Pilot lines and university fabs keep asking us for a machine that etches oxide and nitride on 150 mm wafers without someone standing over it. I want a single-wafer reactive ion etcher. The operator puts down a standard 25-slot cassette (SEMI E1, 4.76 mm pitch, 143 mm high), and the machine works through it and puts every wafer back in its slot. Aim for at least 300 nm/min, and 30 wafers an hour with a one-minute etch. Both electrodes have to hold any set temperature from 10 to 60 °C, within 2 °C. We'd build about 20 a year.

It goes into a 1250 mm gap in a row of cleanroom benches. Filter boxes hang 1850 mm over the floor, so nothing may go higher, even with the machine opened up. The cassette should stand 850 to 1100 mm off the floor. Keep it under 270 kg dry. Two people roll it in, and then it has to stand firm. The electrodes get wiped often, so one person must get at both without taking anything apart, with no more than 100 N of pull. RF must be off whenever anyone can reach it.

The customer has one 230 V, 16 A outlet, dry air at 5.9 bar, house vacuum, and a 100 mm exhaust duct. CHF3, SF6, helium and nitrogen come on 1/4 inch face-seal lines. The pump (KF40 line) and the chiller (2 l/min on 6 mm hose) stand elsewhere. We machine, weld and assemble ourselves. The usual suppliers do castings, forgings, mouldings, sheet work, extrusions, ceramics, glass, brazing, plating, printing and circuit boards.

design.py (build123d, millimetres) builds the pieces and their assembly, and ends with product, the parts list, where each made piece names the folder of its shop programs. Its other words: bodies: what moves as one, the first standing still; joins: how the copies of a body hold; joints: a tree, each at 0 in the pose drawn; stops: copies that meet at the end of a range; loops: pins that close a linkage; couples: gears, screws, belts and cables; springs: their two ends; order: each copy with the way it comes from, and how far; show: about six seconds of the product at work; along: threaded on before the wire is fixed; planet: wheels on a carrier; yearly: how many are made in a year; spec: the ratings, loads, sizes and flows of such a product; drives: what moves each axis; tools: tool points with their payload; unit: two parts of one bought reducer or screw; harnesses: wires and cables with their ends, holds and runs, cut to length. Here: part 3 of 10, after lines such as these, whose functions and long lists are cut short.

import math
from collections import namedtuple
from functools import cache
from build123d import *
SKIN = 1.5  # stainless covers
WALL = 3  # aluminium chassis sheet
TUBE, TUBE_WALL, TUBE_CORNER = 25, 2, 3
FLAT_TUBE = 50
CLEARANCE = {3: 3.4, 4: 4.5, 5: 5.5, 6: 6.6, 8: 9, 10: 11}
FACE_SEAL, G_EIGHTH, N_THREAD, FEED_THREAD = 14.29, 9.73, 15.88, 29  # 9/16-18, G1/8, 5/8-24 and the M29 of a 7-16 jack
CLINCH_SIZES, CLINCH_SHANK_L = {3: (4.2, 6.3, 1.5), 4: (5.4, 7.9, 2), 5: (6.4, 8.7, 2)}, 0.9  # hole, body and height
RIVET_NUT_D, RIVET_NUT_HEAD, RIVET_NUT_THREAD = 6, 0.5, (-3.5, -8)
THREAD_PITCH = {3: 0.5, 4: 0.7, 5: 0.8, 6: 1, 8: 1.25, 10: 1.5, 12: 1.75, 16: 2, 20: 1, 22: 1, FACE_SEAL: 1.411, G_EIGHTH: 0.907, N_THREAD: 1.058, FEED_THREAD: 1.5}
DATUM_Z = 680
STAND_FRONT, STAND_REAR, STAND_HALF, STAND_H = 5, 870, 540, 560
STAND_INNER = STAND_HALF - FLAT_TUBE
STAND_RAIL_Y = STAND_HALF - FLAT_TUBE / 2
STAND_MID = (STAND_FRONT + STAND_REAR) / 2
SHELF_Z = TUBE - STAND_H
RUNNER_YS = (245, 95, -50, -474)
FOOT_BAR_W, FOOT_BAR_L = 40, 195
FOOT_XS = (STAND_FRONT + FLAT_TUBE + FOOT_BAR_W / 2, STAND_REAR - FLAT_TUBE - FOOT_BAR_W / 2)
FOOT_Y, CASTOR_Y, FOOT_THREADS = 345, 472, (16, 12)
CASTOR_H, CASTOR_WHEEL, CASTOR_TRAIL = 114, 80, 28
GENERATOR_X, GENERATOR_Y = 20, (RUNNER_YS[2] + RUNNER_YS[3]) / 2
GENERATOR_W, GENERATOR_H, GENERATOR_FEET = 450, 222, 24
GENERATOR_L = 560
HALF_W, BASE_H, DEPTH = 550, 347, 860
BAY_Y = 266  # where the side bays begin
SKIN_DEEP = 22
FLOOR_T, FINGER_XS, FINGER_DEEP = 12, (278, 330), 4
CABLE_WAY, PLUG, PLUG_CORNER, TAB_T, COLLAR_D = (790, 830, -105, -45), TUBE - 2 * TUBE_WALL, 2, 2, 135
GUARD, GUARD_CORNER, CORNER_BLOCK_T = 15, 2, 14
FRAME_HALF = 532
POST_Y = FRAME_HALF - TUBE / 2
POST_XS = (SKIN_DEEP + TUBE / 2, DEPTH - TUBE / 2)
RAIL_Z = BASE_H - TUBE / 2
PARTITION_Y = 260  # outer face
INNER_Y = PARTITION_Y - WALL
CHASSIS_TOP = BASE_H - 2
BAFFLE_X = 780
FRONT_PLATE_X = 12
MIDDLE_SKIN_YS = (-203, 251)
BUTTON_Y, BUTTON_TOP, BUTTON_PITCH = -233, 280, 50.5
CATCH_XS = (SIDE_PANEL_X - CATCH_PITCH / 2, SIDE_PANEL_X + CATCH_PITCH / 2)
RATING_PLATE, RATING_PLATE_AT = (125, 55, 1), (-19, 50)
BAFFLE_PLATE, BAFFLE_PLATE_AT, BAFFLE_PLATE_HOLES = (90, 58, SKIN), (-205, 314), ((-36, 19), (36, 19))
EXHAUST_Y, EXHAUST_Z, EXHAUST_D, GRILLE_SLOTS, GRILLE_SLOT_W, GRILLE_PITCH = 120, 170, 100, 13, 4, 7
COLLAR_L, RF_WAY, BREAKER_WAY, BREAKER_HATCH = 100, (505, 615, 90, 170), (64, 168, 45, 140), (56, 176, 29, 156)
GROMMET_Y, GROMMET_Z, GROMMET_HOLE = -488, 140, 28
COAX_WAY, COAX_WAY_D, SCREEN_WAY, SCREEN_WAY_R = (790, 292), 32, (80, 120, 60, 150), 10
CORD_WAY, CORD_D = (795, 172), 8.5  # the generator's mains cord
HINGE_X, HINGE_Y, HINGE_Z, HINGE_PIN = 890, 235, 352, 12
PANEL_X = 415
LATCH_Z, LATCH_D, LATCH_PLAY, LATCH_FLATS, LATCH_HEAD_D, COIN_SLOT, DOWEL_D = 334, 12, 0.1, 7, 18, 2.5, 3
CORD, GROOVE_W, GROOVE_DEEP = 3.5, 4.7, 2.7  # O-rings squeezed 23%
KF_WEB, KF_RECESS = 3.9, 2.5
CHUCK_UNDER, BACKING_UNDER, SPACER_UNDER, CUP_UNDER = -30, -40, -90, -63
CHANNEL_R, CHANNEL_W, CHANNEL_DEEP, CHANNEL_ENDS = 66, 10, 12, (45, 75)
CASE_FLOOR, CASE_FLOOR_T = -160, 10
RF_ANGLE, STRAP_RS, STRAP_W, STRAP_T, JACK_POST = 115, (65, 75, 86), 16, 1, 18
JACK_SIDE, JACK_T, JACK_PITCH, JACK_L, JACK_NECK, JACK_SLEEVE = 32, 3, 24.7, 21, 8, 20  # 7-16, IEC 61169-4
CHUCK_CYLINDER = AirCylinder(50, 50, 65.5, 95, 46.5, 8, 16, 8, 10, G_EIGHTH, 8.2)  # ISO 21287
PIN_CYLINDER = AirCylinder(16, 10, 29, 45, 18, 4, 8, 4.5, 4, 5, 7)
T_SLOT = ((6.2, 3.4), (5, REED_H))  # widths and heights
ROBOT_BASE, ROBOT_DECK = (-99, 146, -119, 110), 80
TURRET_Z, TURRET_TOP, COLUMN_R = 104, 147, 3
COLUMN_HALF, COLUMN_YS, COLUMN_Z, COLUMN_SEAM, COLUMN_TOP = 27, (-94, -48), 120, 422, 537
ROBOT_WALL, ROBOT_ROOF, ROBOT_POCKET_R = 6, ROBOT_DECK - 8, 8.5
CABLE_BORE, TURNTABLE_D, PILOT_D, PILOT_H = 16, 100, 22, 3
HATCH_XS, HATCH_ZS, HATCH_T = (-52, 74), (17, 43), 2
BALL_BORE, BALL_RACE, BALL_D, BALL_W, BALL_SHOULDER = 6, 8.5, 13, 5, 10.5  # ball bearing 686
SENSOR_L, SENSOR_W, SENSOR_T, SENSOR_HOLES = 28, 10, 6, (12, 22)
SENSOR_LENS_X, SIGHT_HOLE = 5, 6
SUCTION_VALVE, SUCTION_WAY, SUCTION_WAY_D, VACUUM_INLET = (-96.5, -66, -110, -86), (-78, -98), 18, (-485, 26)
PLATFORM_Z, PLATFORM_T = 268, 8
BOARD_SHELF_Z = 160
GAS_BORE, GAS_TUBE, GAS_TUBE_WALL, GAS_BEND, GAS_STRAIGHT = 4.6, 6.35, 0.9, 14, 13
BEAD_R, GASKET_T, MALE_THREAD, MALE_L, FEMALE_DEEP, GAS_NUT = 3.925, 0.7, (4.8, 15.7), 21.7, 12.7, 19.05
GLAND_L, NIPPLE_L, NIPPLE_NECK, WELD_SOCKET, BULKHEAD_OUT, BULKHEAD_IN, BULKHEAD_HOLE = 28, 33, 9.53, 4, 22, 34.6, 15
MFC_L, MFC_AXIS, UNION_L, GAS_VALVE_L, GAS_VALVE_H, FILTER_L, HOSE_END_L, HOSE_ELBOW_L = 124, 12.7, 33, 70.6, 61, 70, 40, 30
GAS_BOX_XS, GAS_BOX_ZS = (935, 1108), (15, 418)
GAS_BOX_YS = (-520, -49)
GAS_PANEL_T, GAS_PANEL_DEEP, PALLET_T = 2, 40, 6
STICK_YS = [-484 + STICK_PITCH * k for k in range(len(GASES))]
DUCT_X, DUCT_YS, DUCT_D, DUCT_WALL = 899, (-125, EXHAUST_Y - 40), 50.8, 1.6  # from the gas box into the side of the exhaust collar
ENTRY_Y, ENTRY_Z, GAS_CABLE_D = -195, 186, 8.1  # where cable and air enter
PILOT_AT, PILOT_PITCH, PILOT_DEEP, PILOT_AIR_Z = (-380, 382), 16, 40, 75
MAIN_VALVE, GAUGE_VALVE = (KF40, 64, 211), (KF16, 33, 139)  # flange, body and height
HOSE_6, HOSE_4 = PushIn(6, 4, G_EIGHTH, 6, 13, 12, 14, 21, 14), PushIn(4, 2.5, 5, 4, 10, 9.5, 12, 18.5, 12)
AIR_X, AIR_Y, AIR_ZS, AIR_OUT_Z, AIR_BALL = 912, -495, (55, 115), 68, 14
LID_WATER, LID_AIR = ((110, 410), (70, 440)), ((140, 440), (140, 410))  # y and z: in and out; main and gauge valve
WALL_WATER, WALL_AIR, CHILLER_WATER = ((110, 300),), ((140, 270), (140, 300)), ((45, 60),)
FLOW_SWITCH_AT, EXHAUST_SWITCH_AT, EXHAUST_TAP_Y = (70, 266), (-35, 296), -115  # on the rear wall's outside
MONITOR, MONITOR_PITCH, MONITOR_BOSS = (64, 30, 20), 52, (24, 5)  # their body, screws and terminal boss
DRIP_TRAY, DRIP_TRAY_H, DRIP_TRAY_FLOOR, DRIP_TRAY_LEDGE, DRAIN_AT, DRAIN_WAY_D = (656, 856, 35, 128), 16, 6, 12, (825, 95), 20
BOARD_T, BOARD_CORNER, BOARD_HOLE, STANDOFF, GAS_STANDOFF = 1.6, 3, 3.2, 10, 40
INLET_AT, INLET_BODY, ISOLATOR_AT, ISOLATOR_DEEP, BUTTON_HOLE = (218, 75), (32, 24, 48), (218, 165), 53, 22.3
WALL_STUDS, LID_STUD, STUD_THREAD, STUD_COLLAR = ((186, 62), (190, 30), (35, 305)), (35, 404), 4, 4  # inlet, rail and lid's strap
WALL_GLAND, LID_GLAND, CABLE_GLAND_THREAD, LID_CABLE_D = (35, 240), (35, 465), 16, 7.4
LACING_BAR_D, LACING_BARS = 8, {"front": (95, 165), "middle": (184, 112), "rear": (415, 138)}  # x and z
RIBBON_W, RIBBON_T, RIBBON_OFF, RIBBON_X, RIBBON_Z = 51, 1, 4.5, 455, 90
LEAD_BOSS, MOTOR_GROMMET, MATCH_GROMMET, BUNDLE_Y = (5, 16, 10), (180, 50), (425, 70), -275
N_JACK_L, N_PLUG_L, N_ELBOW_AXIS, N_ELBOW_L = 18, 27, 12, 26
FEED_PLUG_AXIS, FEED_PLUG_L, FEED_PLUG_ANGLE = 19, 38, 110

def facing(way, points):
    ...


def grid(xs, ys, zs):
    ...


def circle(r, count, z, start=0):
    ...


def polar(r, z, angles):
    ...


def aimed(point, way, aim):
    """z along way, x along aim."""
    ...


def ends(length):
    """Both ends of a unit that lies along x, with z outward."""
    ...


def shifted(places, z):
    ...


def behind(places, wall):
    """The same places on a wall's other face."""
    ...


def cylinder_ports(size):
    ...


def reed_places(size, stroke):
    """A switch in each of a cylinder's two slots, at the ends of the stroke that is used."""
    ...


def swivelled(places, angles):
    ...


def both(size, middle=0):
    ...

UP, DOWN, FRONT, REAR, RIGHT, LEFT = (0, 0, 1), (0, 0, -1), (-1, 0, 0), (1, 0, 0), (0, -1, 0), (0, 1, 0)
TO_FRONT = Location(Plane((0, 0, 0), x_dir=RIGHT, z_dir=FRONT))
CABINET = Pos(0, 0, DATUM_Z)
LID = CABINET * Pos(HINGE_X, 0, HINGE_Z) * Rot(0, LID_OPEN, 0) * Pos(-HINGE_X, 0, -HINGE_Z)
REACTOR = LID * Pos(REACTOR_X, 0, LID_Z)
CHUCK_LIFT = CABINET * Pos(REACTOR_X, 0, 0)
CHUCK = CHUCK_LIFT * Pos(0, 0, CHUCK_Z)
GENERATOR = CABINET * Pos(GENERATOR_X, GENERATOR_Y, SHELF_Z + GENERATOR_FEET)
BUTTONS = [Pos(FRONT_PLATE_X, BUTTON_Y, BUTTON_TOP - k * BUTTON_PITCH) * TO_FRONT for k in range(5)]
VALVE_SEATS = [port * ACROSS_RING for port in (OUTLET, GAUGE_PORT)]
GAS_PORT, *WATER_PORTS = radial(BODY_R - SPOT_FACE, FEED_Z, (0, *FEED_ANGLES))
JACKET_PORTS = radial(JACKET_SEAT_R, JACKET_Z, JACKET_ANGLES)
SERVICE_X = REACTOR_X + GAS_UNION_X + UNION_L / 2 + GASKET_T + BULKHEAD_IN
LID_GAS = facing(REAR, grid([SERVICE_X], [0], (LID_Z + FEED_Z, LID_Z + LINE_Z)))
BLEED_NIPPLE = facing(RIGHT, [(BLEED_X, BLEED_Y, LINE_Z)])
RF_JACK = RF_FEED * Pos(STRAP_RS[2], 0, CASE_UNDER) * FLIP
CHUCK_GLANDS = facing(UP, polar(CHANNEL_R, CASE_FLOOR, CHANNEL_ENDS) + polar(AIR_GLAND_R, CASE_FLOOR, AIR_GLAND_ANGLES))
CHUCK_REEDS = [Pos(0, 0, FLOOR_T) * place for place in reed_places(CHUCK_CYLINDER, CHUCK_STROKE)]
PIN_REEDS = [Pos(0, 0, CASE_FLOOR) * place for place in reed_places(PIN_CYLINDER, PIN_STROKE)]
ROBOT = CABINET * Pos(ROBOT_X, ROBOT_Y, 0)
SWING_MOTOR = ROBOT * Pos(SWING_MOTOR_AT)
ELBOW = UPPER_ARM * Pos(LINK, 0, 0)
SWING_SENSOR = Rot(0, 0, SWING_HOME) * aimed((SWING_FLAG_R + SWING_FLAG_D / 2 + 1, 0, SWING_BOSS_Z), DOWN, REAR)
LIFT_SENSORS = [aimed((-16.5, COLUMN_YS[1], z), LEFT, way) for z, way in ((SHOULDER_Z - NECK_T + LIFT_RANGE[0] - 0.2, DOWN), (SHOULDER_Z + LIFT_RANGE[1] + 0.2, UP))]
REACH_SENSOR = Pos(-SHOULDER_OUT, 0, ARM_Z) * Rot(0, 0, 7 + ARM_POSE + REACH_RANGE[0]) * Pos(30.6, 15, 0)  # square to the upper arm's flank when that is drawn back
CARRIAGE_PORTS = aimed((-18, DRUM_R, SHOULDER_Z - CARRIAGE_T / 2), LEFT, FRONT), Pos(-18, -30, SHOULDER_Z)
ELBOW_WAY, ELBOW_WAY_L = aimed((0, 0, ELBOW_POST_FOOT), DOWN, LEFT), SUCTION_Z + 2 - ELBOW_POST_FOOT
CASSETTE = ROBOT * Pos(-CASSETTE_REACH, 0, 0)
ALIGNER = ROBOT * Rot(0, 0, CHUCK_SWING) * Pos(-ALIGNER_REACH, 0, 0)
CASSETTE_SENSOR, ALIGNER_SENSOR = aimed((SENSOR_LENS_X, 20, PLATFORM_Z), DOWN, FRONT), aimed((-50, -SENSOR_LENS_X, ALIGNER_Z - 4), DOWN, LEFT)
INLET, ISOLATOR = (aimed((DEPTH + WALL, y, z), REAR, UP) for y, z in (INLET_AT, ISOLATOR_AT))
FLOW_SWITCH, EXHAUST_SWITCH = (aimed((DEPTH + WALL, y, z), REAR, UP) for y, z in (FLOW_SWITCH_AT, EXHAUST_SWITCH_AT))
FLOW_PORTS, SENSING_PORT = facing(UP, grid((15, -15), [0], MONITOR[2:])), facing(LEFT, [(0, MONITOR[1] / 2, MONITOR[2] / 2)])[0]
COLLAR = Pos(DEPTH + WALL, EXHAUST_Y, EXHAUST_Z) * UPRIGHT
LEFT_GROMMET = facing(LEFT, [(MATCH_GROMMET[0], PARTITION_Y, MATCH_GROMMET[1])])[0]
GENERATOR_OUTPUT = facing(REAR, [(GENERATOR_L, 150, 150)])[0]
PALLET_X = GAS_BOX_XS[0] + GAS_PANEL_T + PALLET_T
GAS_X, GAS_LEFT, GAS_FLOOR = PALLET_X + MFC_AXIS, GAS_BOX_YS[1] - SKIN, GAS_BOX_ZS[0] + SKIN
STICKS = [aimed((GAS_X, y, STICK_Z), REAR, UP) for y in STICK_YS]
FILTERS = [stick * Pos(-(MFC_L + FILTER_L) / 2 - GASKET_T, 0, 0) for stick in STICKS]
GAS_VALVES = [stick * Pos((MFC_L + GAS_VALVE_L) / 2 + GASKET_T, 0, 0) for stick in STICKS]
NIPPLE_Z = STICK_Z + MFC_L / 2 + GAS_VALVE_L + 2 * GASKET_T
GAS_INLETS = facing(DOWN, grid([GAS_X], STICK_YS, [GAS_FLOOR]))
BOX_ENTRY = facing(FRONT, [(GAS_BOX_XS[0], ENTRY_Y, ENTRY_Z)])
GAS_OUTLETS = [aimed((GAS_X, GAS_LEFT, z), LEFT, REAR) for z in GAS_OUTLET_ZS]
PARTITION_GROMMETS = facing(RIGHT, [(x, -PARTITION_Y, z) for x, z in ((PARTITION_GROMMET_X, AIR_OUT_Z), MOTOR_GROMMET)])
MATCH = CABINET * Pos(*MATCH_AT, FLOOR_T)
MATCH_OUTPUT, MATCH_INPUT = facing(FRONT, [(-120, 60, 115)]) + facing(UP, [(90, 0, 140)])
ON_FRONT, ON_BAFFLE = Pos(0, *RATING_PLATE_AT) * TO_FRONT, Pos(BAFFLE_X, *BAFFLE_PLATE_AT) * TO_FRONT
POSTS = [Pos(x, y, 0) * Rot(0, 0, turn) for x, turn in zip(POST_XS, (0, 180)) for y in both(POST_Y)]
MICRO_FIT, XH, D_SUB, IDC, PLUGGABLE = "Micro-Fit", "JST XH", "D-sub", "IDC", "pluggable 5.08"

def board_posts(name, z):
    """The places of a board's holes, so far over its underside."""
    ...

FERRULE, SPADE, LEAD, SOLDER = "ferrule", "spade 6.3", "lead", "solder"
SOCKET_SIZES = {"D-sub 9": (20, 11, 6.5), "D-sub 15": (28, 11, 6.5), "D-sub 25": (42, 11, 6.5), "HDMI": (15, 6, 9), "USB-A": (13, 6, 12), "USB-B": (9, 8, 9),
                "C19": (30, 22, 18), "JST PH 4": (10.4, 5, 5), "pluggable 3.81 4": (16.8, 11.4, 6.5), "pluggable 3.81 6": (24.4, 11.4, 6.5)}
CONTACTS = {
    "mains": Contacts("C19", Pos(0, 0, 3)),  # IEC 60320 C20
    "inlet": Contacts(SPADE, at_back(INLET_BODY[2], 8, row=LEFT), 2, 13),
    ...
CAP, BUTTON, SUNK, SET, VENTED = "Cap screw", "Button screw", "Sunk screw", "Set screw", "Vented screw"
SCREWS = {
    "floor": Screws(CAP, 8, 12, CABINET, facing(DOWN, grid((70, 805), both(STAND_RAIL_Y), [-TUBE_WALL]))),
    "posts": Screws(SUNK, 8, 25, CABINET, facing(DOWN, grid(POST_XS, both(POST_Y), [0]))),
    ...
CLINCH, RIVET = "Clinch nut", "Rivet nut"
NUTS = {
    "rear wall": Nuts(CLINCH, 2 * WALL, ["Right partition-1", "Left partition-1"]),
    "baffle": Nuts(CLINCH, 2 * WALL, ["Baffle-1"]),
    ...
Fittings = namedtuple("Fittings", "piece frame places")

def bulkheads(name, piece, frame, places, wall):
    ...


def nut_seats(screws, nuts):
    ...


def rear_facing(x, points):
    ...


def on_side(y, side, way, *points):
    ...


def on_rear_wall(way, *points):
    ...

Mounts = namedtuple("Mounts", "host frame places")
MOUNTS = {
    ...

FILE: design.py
    "panel tie": Mounts("Instrument panel", LID, [aimed((PANEL_X + SKIN, -160, 450), REAR, UP)]),
    "box ties": Mounts("Gas panel", CABINET, [aimed((PALLET_X - PALLET_T, ENTRY_Y, z), REAR, UP) for z in (145, 270)]),
    "pilot ties": Mounts("Gas panel", CABINET, on_side(GAS_BOX_YS[0] + SKIN + GAS_PANEL_T, LEFT, UP, (962, 120), (962, 220), (962, 320))),
    "base ties": Mounts("Robot base", ROBOT, on_side(ROBOT_BASE[3] - ROBOT_WALL, RIGHT, REAR, (-15, 30), (70, 30))),
    "roof ties": Mounts("Robot base", ROBOT, [aimed((x, y, ROBOT_ROOF), DOWN, RIGHT) for x, y in ((110, 25), (-75, -20))]),
    "vacuum ties": Mounts("Robot base", ROBOT, [aimed((x, ROBOT_BASE[2] + ROBOT_WALL, z), LEFT, way) for x, z, way in ((80, 24, FRONT), (-64, 30, (-1, 0, 1)))]),
    "sensor ties": Mounts("Robot base", ROBOT, [aimed((ROBOT_BASE[0] + ROBOT_WALL, y, 28), REAR, RIGHT) for y in (55, -22)]),
    "turret tie": Mounts("Turret", ROBOT, [aimed((-6, -24.5, TURRET_TOP), UP, RIGHT)]),
    "column ties": Mounts("Column", ROBOT, on_side(COLUMN_YS[1], LEFT, UP, *[(18, z) for z in (195, 330, 465)])),
}
FITTINGS = {
    **{f"{name} nuts": nut_seats(SCREWS[name], nuts) for name, nuts in NUTS.items()},
    **bulkheads("gas inlets", "Gas bulkhead", CABINET, GAS_INLETS, GAS_PANEL_T),
    **bulkheads("gas outlets", "Gas bulkhead", CABINET, GAS_OUTLETS, GAS_PANEL_T),
    **bulkheads("lid gas", "Gas bulkhead", LID, LID_GAS, WALL),
    "manifold nipples": Fittings("Gas nipple", CABINET, facing(DOWN, grid([GAS_X], STICK_YS, [NIPPLE_Z]))),
    "restrictor nipples": Fittings("Gas nipple", CABINET, [STICKS[0] * end for end in ends(MFC_L)]),
    "bleed nipple": Fittings("Gas nipple", REACTOR, BLEED_NIPPLE),
    "outlet glands": Fittings("Gas gland", CABINET, shifted(GAS_OUTLETS, -BULKHEAD_IN - GASKET_T)),
    "bleed inlet gland": Fittings("Gas gland", LID, shifted(LID_GAS[1:], -BULKHEAD_IN - GASKET_T)),
    "bleed outlet gland": Fittings("Gas gland", REACTOR, behind(BLEED_NIPPLE, -GASKET_T)),
    **{f"{name} gaskets": Fittings("Gas gasket", CABINET, [unit * end for unit in units])
       for units, length, names in ((FILTERS, FILTER_L, ("inlet", "filter")), (GAS_VALVES, GAS_VALVE_L, ("controller", "valve"))) for name, end in zip(names, ends(length))},
    "outlet gaskets": Fittings("Gas gasket", CABINET, shifted(GAS_OUTLETS, -BULKHEAD_IN - GASKET_T)),
    "box hose gaskets": Fittings("Gas gasket", CABINET, shifted(GAS_OUTLETS, BULKHEAD_OUT)),
    "lid hose gaskets": Fittings("Gas gasket", LID, shifted(LID_GAS, BULKHEAD_OUT)),
    "lid gaskets": Fittings("Gas gasket", LID, shifted(LID_GAS, -BULKHEAD_IN - GASKET_T)),
    "reactor gaskets": Fittings("Gas gasket", REACTOR, shifted([GAS_PORT], MALE_L) + BLEED_NIPPLE),
    "inlet caps": Fittings("Gas cap", CABINET, shifted(GAS_INLETS, BULKHEAD_OUT)),
    "gas connector": Fittings("Gas connector", REACTOR, [GAS_PORT]),
    "box hose ends": Fittings("Gas hose elbow", CABINET, shifted(GAS_OUTLETS, BULKHEAD_OUT + GASKET_T)),
    "lid hose ends": Fittings("Gas hose end", LID, shifted(LID_GAS, BULKHEAD_OUT + GASKET_T)),

    **bulkheads("chiller water", "Water bulkhead", CABINET, rear_facing(DEPTH + WALL, CHILLER_WATER), WALL),
    **bulkheads("wall water", "Water bulkhead", CABINET, rear_facing(DEPTH + WALL, WALL_WATER), WALL),
    **bulkheads("lid water", "Water bulkhead", LID, rear_facing(SERVICE_X, LID_WATER), WALL),
    "chuck water": Fittings("Water connector", CHUCK, facing(DOWN, polar(CHANNEL_R, BACKING_UNDER, CHANNEL_ENDS))),
    "switch water": Fittings("Water connector", CABINET, [FLOW_SWITCH * port for port in FLOW_PORTS]),
    "drain": Fittings("Water connector", CABINET, facing(DOWN, [(*DRAIN_AT, FLOOR_T)])),
    "jacket water": Fittings("Large elbow", REACTOR, swivelled(JACKET_PORTS, (-90, -80))),
    "electrode water": Fittings("Large elbow", REACTOR, swivelled(WATER_PORTS, (90, 80))),
    "water glands": Fittings("Water gland", CHUCK, CHUCK_GLANDS[:2]),

    "cabinet air": Fittings("Large elbow", CABINET, [aimed((DEPTH + WALL, AIR_Y, AIR_OUT_Z), FRONT, LEFT)]),
    "pilot air": Fittings("Air connector", CABINET, facing(LEFT, [(DEPTH + 25, AIR_Y + 12, AIR_OUT_Z)])),
    **bulkheads("box air", "Air bulkhead", CABINET, facing(FRONT, [(GAS_BOX_XS[0], ENTRY_Y, PILOT_AIR_Z)]), GAS_PANEL_T),
    **bulkheads("exhaust tap", "Air bulkhead", CABINET, facing(FRONT, [(GAS_BOX_XS[0], EXHAUST_TAP_Y, EXHAUST_SWITCH_AT[1])]), GAS_PANEL_T),
    **bulkheads("wall air", "Air bulkhead", CABINET, rear_facing(DEPTH + WALL, WALL_AIR), WALL),
    **bulkheads("lid air", "Air bulkhead", LID, rear_facing(SERVICE_X, LID_AIR), WALL),
    "gas valve air": Fittings("Small elbow", CABINET, swivelled(shifted(GAS_VALVES, GAS_VALVE_H), (-35, -20, 0, 20, 35, 50))),
    "vacuum valve air": Fittings("Small elbow", REACTOR, swivelled([seat * Pos(0, 0, valve[2]) for seat, valve in zip(VALVE_SEATS, (MAIN_VALVE, GAUGE_VALVE))], (75, 90))),
    "chuck air": Fittings("Chuck throttle", CHUCK_LIFT * Pos(0, 0, FLOOR_T), swivelled(cylinder_ports(CHUCK_CYLINDER), (-90, -135))),
    "pin air": Fittings("Pin throttle", CHUCK, [Pos(0, 0, CASE_FLOOR) * port for port in swivelled(cylinder_ports(PIN_CYLINDER), (-35, -30))]),
    "air glands": Fittings("Air gland", CHUCK, CHUCK_GLANDS[2:]),
    **{name: Fittings("Tie mount", mounts.frame, mounts.places) for name, mounts in MOUNTS.items()},
    **bulkheads("vacuum inlet", "Air bulkhead", CABINET, rear_facing(DEPTH + WALL, [VACUUM_INLET]), WALL),
    "carriage outlet": Fittings("Suction elbow", ROBOT, CARRIAGE_PORTS[:1]),
    "carriage inlet": Fittings("Suction connector", ROBOT, CARRIAGE_PORTS[1:]),
    "arm inlet": Fittings("Suction elbow", ELBOW, [ELBOW_WAY * Rot(0, 0, -12)]),
    "motor washers": Fittings("Motor washer", SWING_MOTOR, shifted(SCREWS["swing motor"].places, -0.8)),
    "front inserts": Fittings("Tower insert", ROBOT, shifted(SCREWS["front tower"].places, ROBOT_ROOF - ROBOT_DECK)),
    "rear inserts": Fittings("Tower insert", ROBOT, shifted(SCREWS["rear tower"].places, ROBOT_ROOF - ROBOT_DECK)),
    "swing sensor": Fittings("Axis sensor", ROBOT, [SWING_SENSOR]),
    "lift sensors": Fittings("Axis sensor", ROBOT, LIFT_SENSORS),
    "reach sensor": Fittings("Axis sensor", ROBOT, [REACH_SENSOR]),

    "match plug": Fittings("Feed plug", MATCH, [aimed((MATCH_OUTPUT * Pos(0, 0, JACK_L)).position, FRONT, RIGHT)]),
    "chuck plug": Fittings("Feed plug", CHUCK, [RF_JACK * Pos(0, 0, JACK_L) * Rot(0, 0, RF_ANGLE - FEED_PLUG_ANGLE)]),
    "generator plug": Fittings("N plug", GENERATOR, shifted([GENERATOR_OUTPUT], N_JACK_L)),
    "input plug": Fittings("N elbow plug", MATCH, swivelled(shifted([MATCH_INPUT], N_JACK_L), [-90])),
    "cassette sensor": Fittings("Light sensor", CASSETTE, [CASSETTE_SENSOR]),
    "aligner sensor": Fittings("Light sensor", ALIGNER, [ALIGNER_SENSOR]),
    "chuck switches": Fittings("Cylinder switch", CHUCK_LIFT, CHUCK_REEDS),
    "pin switches": Fittings("Cylinder switch", CHUCK, PIN_REEDS),
    **bulkheads("wall studs", "Earth stud", CABINET, on_rear_wall(UP, WALL_STUDS[0]) + on_rear_wall(LEFT, WALL_STUDS[1]) + [aimed((DEPTH + WALL, *WALL_STUDS[2]), REAR, UP)], WALL),
    **bulkheads("lid stud", "Earth stud", LID, [aimed((SERVICE_X, *LID_STUD), REAR, DOWN)], WALL),
    "cord gland": Fittings("Cord gland", CABINET, facing(DOWN, [(*CORD_WAY, 0)])),
    **bulkheads("wall gland", "Cable gland", CABINET, rear_facing(DEPTH + WALL, [WALL_GLAND]), WALL),
    **bulkheads("lid gland", "Cable gland", LID, rear_facing(SERVICE_X, [LID_GLAND]), WALL),
    "box gland": Fittings("Box gland", CABINET, BOX_ENTRY),
    "box gland nuts": Fittings("Cable gland nut", CABINET, behind(BOX_ENTRY, GAS_PANEL_T)),
    "ribbon clips": Fittings("Ribbon clip", CABINET, on_side(-INNER_Y, LEFT, UP, (RIBBON_X, 100)) + on_side(-PARTITION_Y, RIGHT, REAR, (525, RIBBON_Z), (605, RIBBON_Z))),
}


# ---------------------------------------------------------------- features
CUT = Mode.SUBTRACT
ON_BASE, UNDER_TOP = (Align.CENTER, Align.CENTER, Align.MIN), (Align.CENTER, Align.CENTER, Align.MAX)


def block(x0, x1, y0, y1, z0, z1, mode=Mode.ADD):
    with Locations(((x0 + x1) / 2, (y0 + y1) / 2, (z0 + z1) / 2)):
        Box(abs(x1 - x0), abs(y1 - y0), abs(z1 - z0), mode=mode)


def disc(d, z0, z1, mode=Mode.ADD):
    with Locations((0, 0, (z0 + z1) / 2)):
        Cylinder(d / 2, abs(z1 - z0), mode=mode)


def drill(places, d, depth):
    with Locations(*places):
        Cylinder(d / 2, depth, align=UNDER_TOP, mode=CUT)


def outline(points, radius=0):
    with BuildSketch() as sketch:
        Polygon(*points, align=None)
        if radius:
            fillet(sketch.vertices(), radius)
    return sketch.sketch


def rectangle(u0, u1, v0, v1, radius=0):
    return outline(((u0, v0), (u1, v0), (u1, v1), (u0, v1)), radius)


def hexagon(flats):
    with BuildSketch() as sketch:
        RegularPolygon(flats / 2, 6, major_radius=False)
    return sketch.sketch


def lever(r0, r1, length):
    """The outline round two circles that lie on x."""
    lean = math.asin((r0 - r1) / length)
    a, b = (r0 * math.sin(lean), r0 * math.cos(lean)), (length + r1 * math.sin(lean), r1 * math.cos(lean))
    with BuildSketch() as sketch:
        with BuildLine():
            Line(a, b)
            ThreePointArc(b, (length + r1, 0), (b[0], -b[1]))
            Line((b[0], -b[1]), (a[0], -a[1]))
            ThreePointArc((a[0], -a[1]), (-r0, 0), a)
        make_face()
    return sketch.sketch


def folded(points, t):
    """The section of a bent sheet: one face runs through the points, the metal lies to its left, the inside radius is t."""
    near = [Vector(p) for p in points]
    ways = [(b - a).normalized() for a, b in zip(near, near[1:])]
    lefts = [Vector(-w.Y, w.X) for w in ways]
    far = [p + (m + n) * (t / (1 + m.dot(n))) for p, m, n in zip(near, [lefts[0], *lefts], [*lefts, lefts[-1]])]
    with BuildSketch() as sketch:
        Polygon(*near, *far[::-1], align=None)
        for p, q, a, b in zip(near[1:], far[1:], ways, ways[1:]):
            outside, inside = (p, q) if a.cross(b).Z > 0 else (q, p)
            fillet(sketch.vertices().sort_by_distance(inside)[0], t)
            fillet(sketch.vertices().sort_by_distance(outside)[0], 2 * t)
    return sketch.sketch


def prism(section, axis, start, end, mode=Mode.ADD):
    """Extrudes a section along X (drawn in y, z), Y (x, z) or Z (x, y)."""
    plane, way = {"X": (Plane.YZ.offset(start), REAR), "Y": (Plane.XZ.offset(-start), LEFT), "Z": (Plane.XY.offset(start), UP)}[axis]
    extrude(plane * section, amount=end - start, dir=way, mode=mode)


def turned(points, mode=Mode.ADD):
    """Revolves a profile of (r, z) about z."""
    revolve(Plane.XZ * outline(points), Axis.Z, mode=mode)


def ring(r0, r1, z0, z1, mode=Mode.ADD):
    turned(((r0, z0), (r1, z0), (r1, z1), (r0, z1)), mode)


def seal_groove(bore, z, way):
    """A face groove for an O-ring that lies on its inner wall, cut up (1) or down (-1) from z."""
    ring(bore / 2, bore / 2 + GROOVE_W, z, z + way * GROOVE_DEEP, CUT)


def tray(length, width, deep, t):
    """A panel with four returns and open corners; its outer face lies on z = 0."""
    a, b = length / 2, width / 2
    with BuildPart() as part:
        prism(folded(((-a, deep), (-a, 0), (a, 0), (a, deep)), t), "Y", *both(b - 2 * t))
        prism(folded(((-b, deep), (-b, 0), (b, 0), (b, deep)), t), "X", *both(a - 2 * t))
        for side in (-1, 1):
            block(side * a, side * (a - t), *both(b - t - 0.2), 3 * t, deep)
            block(*both(a - t - 0.2), side * b, side * (b - t), 3 * t, deep)
    return part.part


def box_tube(axis, start, end, width=TUBE, height=TUBE):
    prism(rectangle(*both(width / 2), *both(height / 2), TUBE_CORNER), axis, start, end)
    prism(rectangle(*both(width / 2 - TUBE_WALL), *both(height / 2 - TUBE_WALL), TUBE_CORNER - TUBE_WALL), axis, start, end, CUT)


def saw_off(point, way):
    """Takes off all that lies beyond a plane."""
    split(bisect_by=Plane(point, z_dir=way), keep=Keep.BOTTOM)


def screw_places(name, frame):
    """The places of a set of screws, seen from a piece that stands at frame."""
    screws = SCREWS[name]
    return screws.places if frame is None else [frame.inverse() * screws.frame * p for p in screws.places]


def clearance_holes(*names, frame=None, counterbore=0):
    for name in names:
        kind, d, length = SCREWS[name][:3]
        with Locations(*screw_places(name, frame)):
            disc(CLEARANCE[d], -length, 0, CUT)
            if kind == SUNK:
                Cone(d / 2, 1.12 * d, 0.62 * d, align=UNDER_TOP, mode=CUT)
            if counterbore:
                disc(1.5 * d + 2, 0, counterbore, CUT)


def tap(places, d, depth):
    """A thread for a screw that reaches so deep, with room for the tap's lead and its chips."""
    pitch = THREAD_PITCH[d]
    drill(places, d, depth + 1.5 * pitch)
    drill(places, core_size(d), depth + 3.2 * pitch)


def core_size(d, pitch=None):
    return round(d - (pitch or THREAD_PITCH[d]), 1)


def tapped_holes(*names, frame=None):
    for name in names:
        tap(screw_places(name, frame), SCREWS[name].d, SCREWS[name].length)


def nut_holes(*names, frame=None):
    for name in names:
        kind, under, _ = NUTS[name]
        with Locations(*shifted(screw_places(name, frame), -under)):
            if kind == CLINCH:
                disc(CLINCH_SIZES[SCREWS[name].d][0], 0, under, CUT)
            else:
                rivet_nut_body(CUT)


def rivet_nut_body(mode=Mode.ADD):
    disc(RIVET_NUT_D, RIVET_NUT_THREAD[1], 0, mode)
    Cone(RIVET_NUT_D / 2, RIVET_NUT_D / 2 + RIVET_NUT_HEAD, RIVET_NUT_HEAD, align=UNDER_TOP, mode=mode)


def contacts(*names):
    """A bought unit's sockets, wire entries and blades."""
    for by, place, count, pitch in map(CONTACTS.get, names):
        with Locations(place), GridLocations(pitch, 0, count, 1):
            if by == FERRULE:
                disc(4, -8, 0, CUT)
            elif by == SPADE:
                block(*both(3.15), *both(0.4), 0, 8)
            elif by == "barrel":
                disc(6, -10, 0, CUT)
            else:
                width, height, deep = SOCKET_SIZES[by]
                block(*both(width / 2), *both(height / 2), -deep, 0, CUT)
                if by.startswith(D_SUB):
                    block(*both(width / 2 - 2), *both(4), -deep, 0)
                for x, y in ((0, 4), (-6.5, -4), (6.5, -4)) if by == "C19" else ():
                    block(*both(2.5, x), *both(1, y), -deep, 0)


def sensor_seat(name):
    """Tapped holes for a light sensor, and the hole that it looks through."""
    drill([FITTINGS[name].places[0] * Pos(SENSOR_LENS_X, 0, 0)], SIGHT_HOLE, PLATFORM_T)
    drill(SCREWS[name].places, SCREWS[name].d, SENSOR_T + PLATFORM_T)


def stud(d, root, tip):
    """A threaded end on z, with its relief at the shoulder and its chamfer."""
    pitch = math.copysign(THREAD_PITCH[d], tip - root)
    core, relief = d / 2 - 0.7 * abs(pitch), root + 2 * pitch
    turned(((0, root), (core, root), (core, relief), (d / 2, relief), (d / 2, tip - 0.7 * pitch), (core, tip), (0, tip)))


def lead_in(part, size, *rims):
    """Chamfers the round edges that lie at (r, z)."""
    rounds = part.edges().filter_by(GeomType.CIRCLE)
    chamfer([edge for edge in rounds if any(math.dist((edge.radius, edge.arc_center.Z), rim) < 0.01 for rim in rims)], size)


def gas_tube(points):
    with BuildPart() as part:
        with BuildLine():
            FilletPolyline(*points, radius=GAS_BEND)
        with BuildSketch(Plane(points[0], z_dir=Vector(points[1]) - points[0])):
            Circle(GAS_TUBE / 2)
            Circle(GAS_TUBE / 2 - GAS_TUBE_WALL, mode=CUT)
        sweep()
    return part.part


def pulley_radius(teeth, pitch):
    """Over the teeth of a round-tooth belt pulley."""
    return teeth * pitch / (2 * math.pi) - 0.127 * pitch

def tooth_gaps(teeth, pitch):
    """The diameter of a pulley's tooth gaps, and their centres."""
    return round(0.6 * pitch, 2), circle(pulley_radius(teeth, pitch) - 0.08 * pitch, teeth, 0)


def pulley_teeth(teeth, pitch, z0, z1):
    d, centres = tooth_gaps(teeth, pitch)
    with BuildSketch() as sketch:
        Circle(pulley_radius(teeth, pitch))
        with Locations(*centres):
            Circle(d / 2, mode=CUT)
    prism(sketch.sketch, "Z", z0, z1)


def belt_line(wheels, off):
    """The outline so far off wheels of (x, y, radius), listed anticlockwise; one that bears on the belt's back has a negative radius."""
    with BuildSketch() as sketch:
        with BuildLine():
            spans = []
            for (xa, ya, ra), (xb, yb, rb) in zip(wheels, wheels[1:] + wheels[:1]):
                way = Vector(xb - xa, yb - ya)
                out = way.normalized().rotate(Axis.Z, -math.degrees(math.acos((ra - rb) / way.length)))
                spans.append(Line(Vector(xa, ya) + out * (ra + off), Vector(xb, yb) + out * (rb + off)))
            for before, after in zip(spans, spans[1:] + spans[:1]):
                TangentArc(before @ 1, after @ 0, tangent=before % 1)
        make_face()
    return sketch.sketch


def kf_stub(size, length):
    """A KF flange with its face on z = 0 and its tube below."""
    back = 3 + math.tan(math.radians(15)) * (size.outside - size.tube) / 2
    with BuildPart() as part:
        turned(((size.bore / 2, -KF_RECESS), (size.recess / 2, -KF_RECESS), (size.recess / 2, 0), (size.outside / 2, 0), (size.outside / 2, -3),
                (size.tube / 2, -back), (size.tube / 2, -length), (size.bore / 2, -length)))
    return part.part


# ---------------------------------------------------------------- standard parts

@cache
def make_screw(kind, d, length):
    with BuildPart() as part:
        disc(d, -length, 0)
        if kind in (CAP, VENTED):
            top = d
            disc(1.5 * d + 1, 0, top)
        elif kind == BUTTON:
            top = 0.55 * d
            with BuildSketch(Plane.XZ):
                with BuildLine():
                    Polyline((0.4 * d, top), (0, top), (0, 0), (0.95 * d, 0), (0.95 * d, 0.08 * d))
                    RadiusArc((0.4 * d, top), (0.95 * d, 0.08 * d), 1.1 * d)
                make_face()
            revolve(axis=Axis.Z)
        else:
            top = 0
        if kind == SUNK:
            Cone(d / 2, 1.12 * d, 0.62 * d, align=UNDER_TOP)
        prism(hexagon({CAP: 0.8, VENTED: 0.8, SET: 0.5}.get(kind, 0.62) * d), "Z", top - 0.4 * d, top, CUT)
        if kind == VENTED:
            disc(1, -length, top, CUT)
    return part.part


def make_sleeve(bore, outside, length):
    """A bearing's ring, a bush, a washer or a bellows, standing on z = 0."""
    with BuildPart() as part:
        ring(bore / 2, outside / 2, 0, length)
    return part.part


def make_pin(d, length):
    with BuildPart() as part:
        disc(d, 0, length)
        chamfer(part.edges().filter_by(GeomType.CIRCLE), 0.3)
    return part.part


def make_spring_pin(d, length):
    """As it sits in its hole, with its slot toward -x."""
    with BuildPart() as part:
        add(make_pin(d, length))
        disc(0.6 * d, 0, length, CUT)
        block(-d, 0, *both(0.15), 0, length, CUT)
    return part.part


def make_clinch_nut(d):
    hole, body, height = CLINCH_SIZES[d]
    with BuildPart() as part:
        disc(body, 0, height)
        disc(hole, -CLINCH_SHANK_L, 0)
        disc(d, -CLINCH_SHANK_L, height, CUT)
    return part.part


def make_rivet_nut(d):
    """As long as it is when set; the collar that it folds to behind the wall is left off."""
    with BuildPart() as part:
        rivet_nut_body()
        disc(d, *RIVET_NUT_THREAD, CUT)
        disc(d + 0.7, RIVET_NUT_THREAD[0], 0, CUT)
    return part.part


def make_o_ring(bore, cord=CORD):
    with BuildPart() as part:
        Torus((bore + cord) / 2, cord / 2)
    return part.part


@cache
def make_standoff(d, flats, length):
    with BuildPart() as part:
        prism(hexagon(flats), "Z", 0, length)
        disc(d, -6, 0)
        disc(d, length - 2 * d, length, CUT)
    return part.part


def make_weld_stud(length):
    with BuildPart() as part:
        disc(8, 0, length)
        disc(10, 0, 1)
        disc(4, max(length - 12, 3), length, CUT)
    return part.part


def make_shoulder_screw(length):
    with BuildPart() as part:
        turned(((0, -10), (3, -10), (3, 0), (3.98, 0), (3.98, length), (6.5, length), (6.5, length + 5.5), (0, length + 5.5)))
        prism(hexagon(4), "Z", length + 2, length + 5.5, CUT)
    return part.part


def make_belt(teeth, pitch, centres, width, *idlers):
    """The belt's back, lying on the tips of both pulleys; its teeth are left off."""
    back = 0.4 * pitch
    wheels = [(x, 0, pulley_radius(n, pitch)) for x, n in zip((0, centres), teeth)] + [(x, y, -BALL_D / 2 - back) for x, y in idlers]
    with BuildPart() as part:
        prism(belt_line(wheels, back), "Z", 0, width)
        prism(belt_line(wheels, 0), "Z", 0, width, CUT)
    return part.part


def make_motor(side, length, pitch, shaft):
    """A stepper with its flange on z = 0."""
    with BuildPart() as part:
        block(*both(side / 2), *both(side / 2), -length, 0)
        chamfer(part.edges().filter_by(Axis.Z), 4)
        block(0, side / 2 + LEAD_BOSS[0], *both(LEAD_BOSS[1] / 2), -length, LEAD_BOSS[2] - length)  # the leads' outlet
        disc(PILOT_D - 0.04, 0, 2)
        disc(shaft + 0.1, -7, 2, CUT)
        drill(grid(both(pitch / 2), both(pitch / 2), [0]), 3, 6)
    return part.part


def make_motor_shaft(d, length, flat):
    with BuildPart() as part:
        disc(d, -6.8, length)
        block(-d, 0.5 - d / 2, -d, d, length - flat, length, CUT)
    return part.part


def make_cylinder_body(size):
    with BuildPart() as part:
        prism(rectangle(*both(size.side / 2), *both(size.side / 2), size.side / 10), "Z", 0, size.length)
        disc(size.bore, 15, 25 + size.stroke, CUT)
        disc(size.rod + 0.1, 15, size.length, CUT)
        corners = both(size.pitch / 2)
        drill(facing(DOWN, grid(corners, corners, [0])) + facing(UP, grid(corners, corners, [size.length])), size.thread, 2 * size.thread)
        drill(cylinder_ports(size), size.port, size.port_in - 1.5)
        passage = (size.bore + size.rod) / 4
        drill(cylinder_ports(size), 2.5, size.side / 2 - passage + 2)
        drill([(0, passage, size.length - size.port_in)], 2, size.length - 2 * size.port_in)
        with Locations(*reed_places(size, 0)):
            for width, height in T_SLOT:
                block(*both(size.length), *both(width / 2), 0, height, CUT)
    return part.part


def make_cylinder_rod(size):
    top = size.length + size.proud
    with BuildPart() as part:
        disc(size.bore - 0.1, 15, 25)
        disc(size.rod, 25, top)
        disc(size.rod_thread, top - size.rod_thread - 6, top, CUT)
    return part.part


# ---------------------------------------------------------------- stand

def make_stand_tube(length, width=FLAT_TUBE):
    with BuildPart() as part:
        box_tube("X", *both(length / 2), width)
    return part.part


def make_stand_top_rail():
    with BuildPart() as part:
        box_tube("X", *both((STAND_REAR - STAND_FRONT) / 2 - TUBE), FLAT_TUBE)
        clearance_holes("floor", frame=CABINET * Pos(STAND_MID, STAND_RAIL_Y, -TUBE / 2), counterbore=TUBE)
    return part.part


def make_stand_leg():
    return make_stand_tube(STAND_H)


def make_stand_side_rail():
    return make_stand_tube(STAND_REAR - STAND_FRONT - 2 * TUBE)


def make_stand_cross_rail():
    return make_stand_tube(2 * STAND_INNER)


def make_stand_runner():
    return make_stand_tube(STAND_REAR - STAND_FRONT - 2 * FLAT_TUBE, TUBE)


def make_stand_short_runner():
    return make_stand_tube(FOOT_XS[1] - FOOT_XS[0] - FOOT_BAR_W, TUBE)


def make_stand_post():
    return make_stand_tube(STAND_H - 2 * TUBE, TUBE)


def make_foot_bar():
    with BuildPart() as part:
        block(*both(FOOT_BAR_W / 2), 0, FOOT_BAR_L, 0, TUBE)
        for y, d in zip((FOOT_Y, CASTOR_Y), FOOT_THREADS):
            drill([(0, STAND_INNER - y, TUBE)], d, TUBE)
    return part.part


def make_stand_tab():
    with BuildPart() as part:
        block(0, WALL, *both(12.5), -20, 36)
    return part.part


def make_levelling_foot():
    with BuildPart() as part:
        turned(((0, 0), (50, 0), (50, 9), (46, 13), (18, 22), (12, 30), (0, 30)))
        prism(hexagon(24), "Z", 30, 40)
        disc(16, 40, DATUM_Z + SHELF_Z - 1)
    return part.part


def make_nut(d, flats, height):
    with BuildPart() as part:
        prism(hexagon(flats), "Z", 0, height)
        disc(d, 0, height, CUT)
    return part.part


def make_castor_fork():
    axle_z = CASTOR_WHEEL / 2 - CASTOR_H
    with BuildPart() as part:
        prism(outline(((-26, -16), (30, -16), (CASTOR_TRAIL + 13, axle_z - 10), (CASTOR_TRAIL - 11, axle_z - 10)), 6), "Y", *both(21))
        block(-40, 60, *both(18), -CASTOR_H, -22, CUT)
        disc(62, -18, 0)
        disc(12, 0, 24)
        with Locations(Pos(CASTOR_TRAIL, 0, axle_z) * Rot(90, 0, 0)):
            disc(10, *both(25))
    return part.part


def make_castor_wheel():
    with BuildPart() as part:
        disc(CASTOR_WHEEL, *both(16))
        fillet(part.edges().filter_by(GeomType.CIRCLE), 7)
        disc(24, *both(17.8))
        disc(10.1, *both(18), CUT)
    return part.part


def make_generator():
    with BuildPart() as part:
        block(WALL, GENERATOR_L, *both(GENERATOR_W / 2), 0, GENERATOR_H)
        with Locations(*grid((60, GENERATOR_L - 40), [y - GENERATOR_Y for y in RUNNER_YS[2:]], [0])):
            disc(24, -GENERATOR_FEET, 0)
        with Locations(*grid([16], range(-200, 201, 80), [0]), *grid(range(60, 540, 95), both(GENERATOR_W / 2 - 12), [0]), *grid((85, 150), [42], [0]),
                       *grid((155, 250), [-193], [0])):
            disc(7, GENERATOR_H, GENERATOR_H + 1.5)  # cover screws
        with Locations(GENERATOR_OUTPUT):
            disc(N_THREAD, 0, N_JACK_L)  # N jack
        contacts("generator mains", "generator control")
    return part.part


def make_generator_fascia():
    with BuildPart() as part:
        block(0, WALL, *both(GENERATOR_W / 2), 0, GENERATOR_H)
        block(-4, 0, -146, -108, 38, 62)  # mains rocker
        with Locations(Pos(0, -9, 101) * TO_FRONT):
            disc(30, 0, 4)
            disc(22, 4, 20)  # power knob
        with Locations(*[Pos(0, 118, z) * TO_FRONT for z in (82, 96, 110, 124)]):
            disc(5, 0, 2)  # status lamps
        with Locations(*facing(FRONT, grid([0], both(210), both(75, GENERATOR_H / 2)))):
            disc(7, 0, 1.5)  # panel screws
    return part.part


def make_lens(width, height, proud):
    with BuildPart() as part:
        prism(rectangle(*both(width / 2), *both(height / 2), 1.5), "Z", 0, proud)
    return part.part


# ---------------------------------------------------------------- cabinet

def make_floor():
    with BuildPart() as part:
        block(SKIN_DEEP, DEPTH, *both(FRAME_HALF), 0, FLOOR_T)
        block(2, SKIN_DEEP, 2 - BAY_Y, MIDDLE_SKIN_YS[0] - 2, 0, FLOOR_T)  # sill under the buttons
        for y, side in ((2 - BAY_Y, -1), (MIDDLE_SKIN_YS[0] - 2, 1)):  # reliefs for the skins' square corners
            prism(rectangle(SKIN_DEEP - 8, SKIN_DEEP + 5.5, *both(5.5, y + side * 5.5), 5.2), "Z", 0, FLOOR_T, CUT)
        for side in (-1, 1):  # finger recesses behind the side panels
            prism(rectangle(*FINGER_XS, *both(22, side * FRAME_HALF), 6), "Z", FLOOR_T - FINGER_DEEP, FLOOR_T, CUT)
        prism(rectangle(*CABLE_WAY, 10), "Z", 0, FLOOR_T, CUT)  # passes the plug of the generator's control cable
        drill([(*COAX_WAY, FLOOR_T)], COAX_WAY_D, FLOOR_T)  # passes an N plug
        drill([(*CORD_WAY, FLOOR_T)], CABLE_GLAND_THREAD, FLOOR_T)
        drill([(*DRAIN_AT, FLOOR_T)], DRAIN_WAY_D, FLOOR_T)
        clearance_holes("posts", "chuck cylinder", "robot base", frame=CABINET)
        tapped_holes("floor", "partitions", "panel clips", "spring foot", "din rail", "trunking", "manifold", "match", "cassette foot", "drip tray", frame=CABINET)
        drill([(p.position.X, p.position.Y, FLOOR_T) for p in SCREWS["floor"].places], 8, FLOOR_T)  # they take eye bolts when the cabinet is lifted
        tap(board_posts("Main board", -STANDOFF), 3, 6)
    return part.part


def mitred_post():
    box_tube("Z", FLOOR_T, BASE_H)
    saw_off((0, 0, RAIL_Z), (1, 0, 1))


def make_front_post():
    with BuildPart() as part:
        mitred_post()
        clearance_holes("skins at posts", frame=CABINET * POSTS[0], counterbore=TUBE)
        nut_holes("panel switches", frame=CABINET * POSTS[0])
    return part.part


def make_rear_post():
    with BuildPart() as part:
        mitred_post()
        nut_holes("wall at posts", "corner blocks", frame=CABINET * POSTS[2])
    return part.part


def make_left_rear_post():
    with BuildPart() as part:
        add(make_rear_post())
        nut_holes("panel switches", frame=CABINET * POSTS[3])
    return part.part


def make_post_plug():
    with BuildPart() as part:
        prism(rectangle(*both(PLUG / 2), *both(PLUG / 2), PLUG_CORNER), "Z", 0, 16)
        disc(8, 0, 16, CUT)
    return part.part


def make_side_rail():
    with BuildPart() as part:
        box_tube("X", SKIN_DEEP, DEPTH)
        saw_off((POST_XS[0], 0, 0), (-1, 0, -1))
        saw_off((POST_XS[1], 0, 0), (1, 0, -1))
        drill(facing(LEFT, grid(CATCH_XS, [TUBE / 2], [0])), 4, TUBE)
    return part.part


def make_front_rail():
    with BuildPart() as part:
        box_tube("Y", *both(FRAME_HALF - TUBE))
        drill(facing(FRONT, [(-TUBE / 2, BUTTON_Y, LATCH_Z - RAIL_Z)]), LATCH_D + 1, TUBE)
    return part.part


def partition(side, sill):
    """A wall between the middle and a bay, cut down to the sill beside the chuck."""
    ends = ((SKIN_DEEP, side * 288), (SKIN_DEEP, side * INNER_Y), (DEPTH, side * INNER_Y), (DEPTH, side * 288))
    prism(folded(ends[::side], WALL), "Z", FLOOR_T + 2 * WALL, CHASSIS_TOP)
    foot = ((side * 232, FLOOR_T), (side * PARTITION_Y, FLOOR_T), (side * PARTITION_Y, 40))
    prism(folded(foot[::side], WALL), "X", 60, DEPTH - 10)
    block(0, SKIN_DEEP + TUBE + 1, *both(HALF_W), BASE_H - TUBE - 1, BASE_H, CUT)
    prism(rectangle(400, BAFFLE_X + 6, sill, BASE_H + 20, 6), "Y", *both(HALF_W), CUT)
    clearance_holes("partitions", "baffle", "front plate", "deck", "skins at partitions", "hinge blocks", *[f"{name} bar" for name in LACING_BARS])
    nut_holes("rear wall")


def make_right_partition():
    with BuildPart() as part:
        partition(-1, BOARD_SHELF_Z - 10)
        prism(rectangle(86, 112, 297, 305, 3.5), "Y", *both(HALF_W), CUT)  # cable slot
        drill(PARTITION_GROMMETS, GROMMET_HOLE, WALL)
        clearance_holes("latch guide")
        nut_holes("board shelf")
    return part.part


def make_left_partition():
    with BuildPart() as part:
        partition(1, 302)
        for way in (RF_WAY, BREAKER_WAY):
            prism(rectangle(*way, 15), "Y", *both(HALF_W), CUT)
        clearance_holes("prop track")
        drill([LEFT_GROMMET], GROMMET_HOLE, WALL)
        nut_holes("breaker hatch", "computer", frame=CABINET)
    return part.part


def grille(r):
    """Slots within a circle: they pass the cabinet's exhaust, and no finger."""
    with BuildSketch() as sketch:
        for k in range(GRILLE_SLOTS):
            v = GRILLE_PITCH * (k - (GRILLE_SLOTS - 1) / 2)
            with Locations((0, v)):
                SlotOverall(round(2 * math.sqrt(r ** 2 - v ** 2)), GRILLE_SLOT_W)
    return sketch.sketch


def make_rear_wall():
    with BuildPart() as part:
        block(DEPTH, DEPTH + WALL, *both(FRAME_HALF), 1, CHASSIS_TOP)
        for y in both(HINGE_Y):
            block(DEPTH, DEPTH + WALL, *both(16, y), 320, CHASSIS_TOP, CUT)
        prism(Pos(EXHAUST_Y, EXHAUST_Z) * grille(EXHAUST_D / 2 - 3), "X", DEPTH, DEPTH + WALL, CUT)
        drill(facing(FRONT, [(DEPTH, GROMMET_Y, GROMMET_Z)]), GROMMET_HOLE, WALL)
        drill(facing(FRONT, [(DEPTH, AIR_Y, AIR_OUT_Z)]), 20, WALL)
        drill(facing(FRONT, [(DEPTH, ENTRY_Y, ENTRY_Z)]), GROMMET_HOLE, WALL)
        drill([FLOW_SWITCH, EXHAUST_SWITCH], MONITOR_BOSS[0] + 1, WALL)
        drill(rear_facing(DEPTH + WALL, CHILLER_WATER + WALL_WATER), HOSE_6.bulkhead + 0.5, WALL)
        drill(rear_facing(DEPTH + WALL, [*WALL_AIR, VACUUM_INLET]), HOSE_4.bulkhead + 0.5, WALL)
        clearance_holes("rear wall", "wall at posts", "corner blocks", "hinge forks", "gas brackets", "edge guard", "air block", "monitors")
        drill([ISOLATOR], BUTTON_HOLE, WALL)
        drill(FITTINGS["wall gland"].places, CABLE_GLAND_THREAD + 0.5, WALL)
        prism(rectangle(*both(INLET_BODY[1] / 2 + 0.25, INLET_AT[0]), *both(INLET_BODY[0] / 2 + 0.25, INLET_AT[1]), 2), "X", DEPTH, DEPTH + WALL, CUT)
        nut_holes("exhaust collar")
        tapped_holes("inlet")
        drill(FITTINGS["wall studs"].places, CLEARANCE[STUD_THREAD], WALL)
    return part.part


def make_grommet():
    with BuildPart() as part:
        ring(10, GROMMET_HOLE / 2 + 2, -2, WALL + 2)
        ring(GROMMET_HOLE / 2, GROMMET_HOLE, 0, WALL, CUT)
    return part.part


def make_exhaust_collar():
    """The gas box's duct enters its side, where the suction stands behind the cabinet's grille."""
    with BuildPart() as part:
        disc(COLLAR_D, 0, WALL)
        disc(EXHAUST_D, 0, COLLAR_L)
        disc(EXHAUST_D - 4, 0, COLLAR_L, CUT)
        drill(facing(RIGHT, [(0, -EXHAUST_D / 2, DUCT_X - DEPTH - WALL)]), DUCT_D + 1.2, EXHAUST_D / 2)
        clearance_holes("exhaust collar", frame=CABINET * COLLAR)
    return part.part


def make_breaker_hatch():
    """Behind the left side panel; the breaker is tested and reset through it."""
    with BuildPart() as part:
        prism(rectangle(*BREAKER_HATCH, 6), "Y", PARTITION_Y, PARTITION_Y + HATCH_T)
        clearance_holes("breaker hatch")
    return part.part


def make_drip_tray():
    """Lies under the chuck's water hoses and their bulkheads, and drains through the floor."""
    x0, x1, y0, y1 = DRIP_TRAY
    with BuildPart() as part:
        prism(rectangle(*DRIP_TRAY, 6), "Z", FLOOR_T, FLOOR_T + DRIP_TRAY_H)
        prism(rectangle(x0 + WALL, x1 - WALL, y0 + WALL, y1 - DRIP_TRAY_LEDGE, 9), "Z", FLOOR_T + DRIP_TRAY_FLOOR, FLOOR_T + DRIP_TRAY_H, CUT)
        drill(FITTINGS["drain"].places, G_EIGHTH, DRIP_TRAY_FLOOR)
        clearance_holes("drip tray")
    return part.part


def monitor_body():
    """It lies on z = 0; the boss with its terminals passes through the wall."""
    Box(*MONITOR, align=ON_BASE)
    disc(MONITOR_BOSS[0], -MONITOR_BOSS[1], 0)
    drill(facing(DOWN, grid(both(MONITOR_PITCH / 2), [0], [0])), 4, 9)
    contacts("monitor")


def make_flow_switch():
    with BuildPart() as part:
        monitor_body()
        drill(FLOW_PORTS, G_EIGHTH, 15)
        block(*[port.position.X for port in FLOW_PORTS], *both(3), 6, 12, CUT)
    return part.part


def make_exhaust_switch():
    with BuildPart() as part:
        monitor_body()
        drill([SENSING_PORT], HOSE_4.d, 12)
    return part.part


def make_corner_block():
    with BuildPart() as part:
        block(0, CORNER_BLOCK_T, *both(TUBE / 2), -58, 0)
        clearance_holes("corner blocks", frame=CABINET * Pos(DEPTH + WALL, POST_Y, BASE_H))
    return part.part


def make_edge_guard():
    with BuildPart() as part:
        prism(rectangle(DEPTH - GUARD, DEPTH, CHASSIS_TOP - GUARD, CHASSIS_TOP, GUARD_CORNER), "Y", -470, -360)
        tapped_holes("edge guard")
    return part.part


def make_baffle():
    with BuildPart() as part:
        prism(folded(((BAFFLE_X + 32, INNER_Y), (BAFFLE_X, INNER_Y), (BAFFLE_X, -INNER_Y), (BAFFLE_X + 32, -INNER_Y)), WALL), "Z", 275, CHASSIS_TOP)
        nut_holes("baffle", "baffle plate")
    return part.part


def plain_plate(width, height, t):
    prism(rectangle(*both(width / 2), *both(height / 2), 2), "Z", 0, t)


def make_baffle_plate():
    with BuildPart() as part:
        plain_plate(*BAFFLE_PLATE)
        clearance_holes("baffle plate", frame=CABINET * ON_BAFFLE)
    return part.part


def make_rating_plate():
    with BuildPart() as part:
        plain_plate(*RATING_PLATE)
    return part.part


def make_lacing_bar():
    """Stands between the partitions; the cables that cross the middle bay are tied to it."""
    screw = SCREWS["front bar"]
    with BuildPart() as part:
        disc(LACING_BAR_D, *both(INNER_Y))
        tap(facing(DOWN, [(0, 0, -INNER_Y)]) + facing(UP, [(0, 0, INNER_Y)]), screw.d, screw.length - WALL)
    return part.part


def make_board_shelf():
    with BuildPart() as part:
        prism(folded(((-150, BOARD_SHELF_Z), (-PARTITION_Y - WALL, BOARD_SHELF_Z), (-PARTITION_Y - WALL, 124)), WALL), "X", 506, 775)
        clearance_holes("board shelf", "aligner posts low", frame=CABINET)
        drill(board_posts("Interface board", -STANDOFF), 3, WALL)
    return part.part


def make_front_plate():
    with BuildPart() as part:
        prism(folded(((55, INNER_Y), (FRONT_PLATE_X, INNER_Y), (FRONT_PLATE_X, -INNER_Y), (55, -INNER_Y)), WALL), "Z", FLOOR_T, CHASSIS_TOP)
        block(FRONT_PLATE_X + 2 * WALL, 55, *both(INNER_Y), BASE_H - TUBE - 1, BASE_H, CUT)
        drill(BUTTONS, BUTTON_HOLE, WALL)
        drill(facing(FRONT, [(FRONT_PLATE_X, BUTTON_Y, LATCH_Z)]), LATCH_D + 0.4, WALL)
        prism(rectangle(*both(17, BUTTON_Y + 3), 24, 34, 2), "X", FRONT_PLATE_X, FRONT_PLATE_X + WALL, CUT)  # slot for the keyboard lead
        clearance_holes("middle skin")
        nut_holes("front plate")
    return part.part
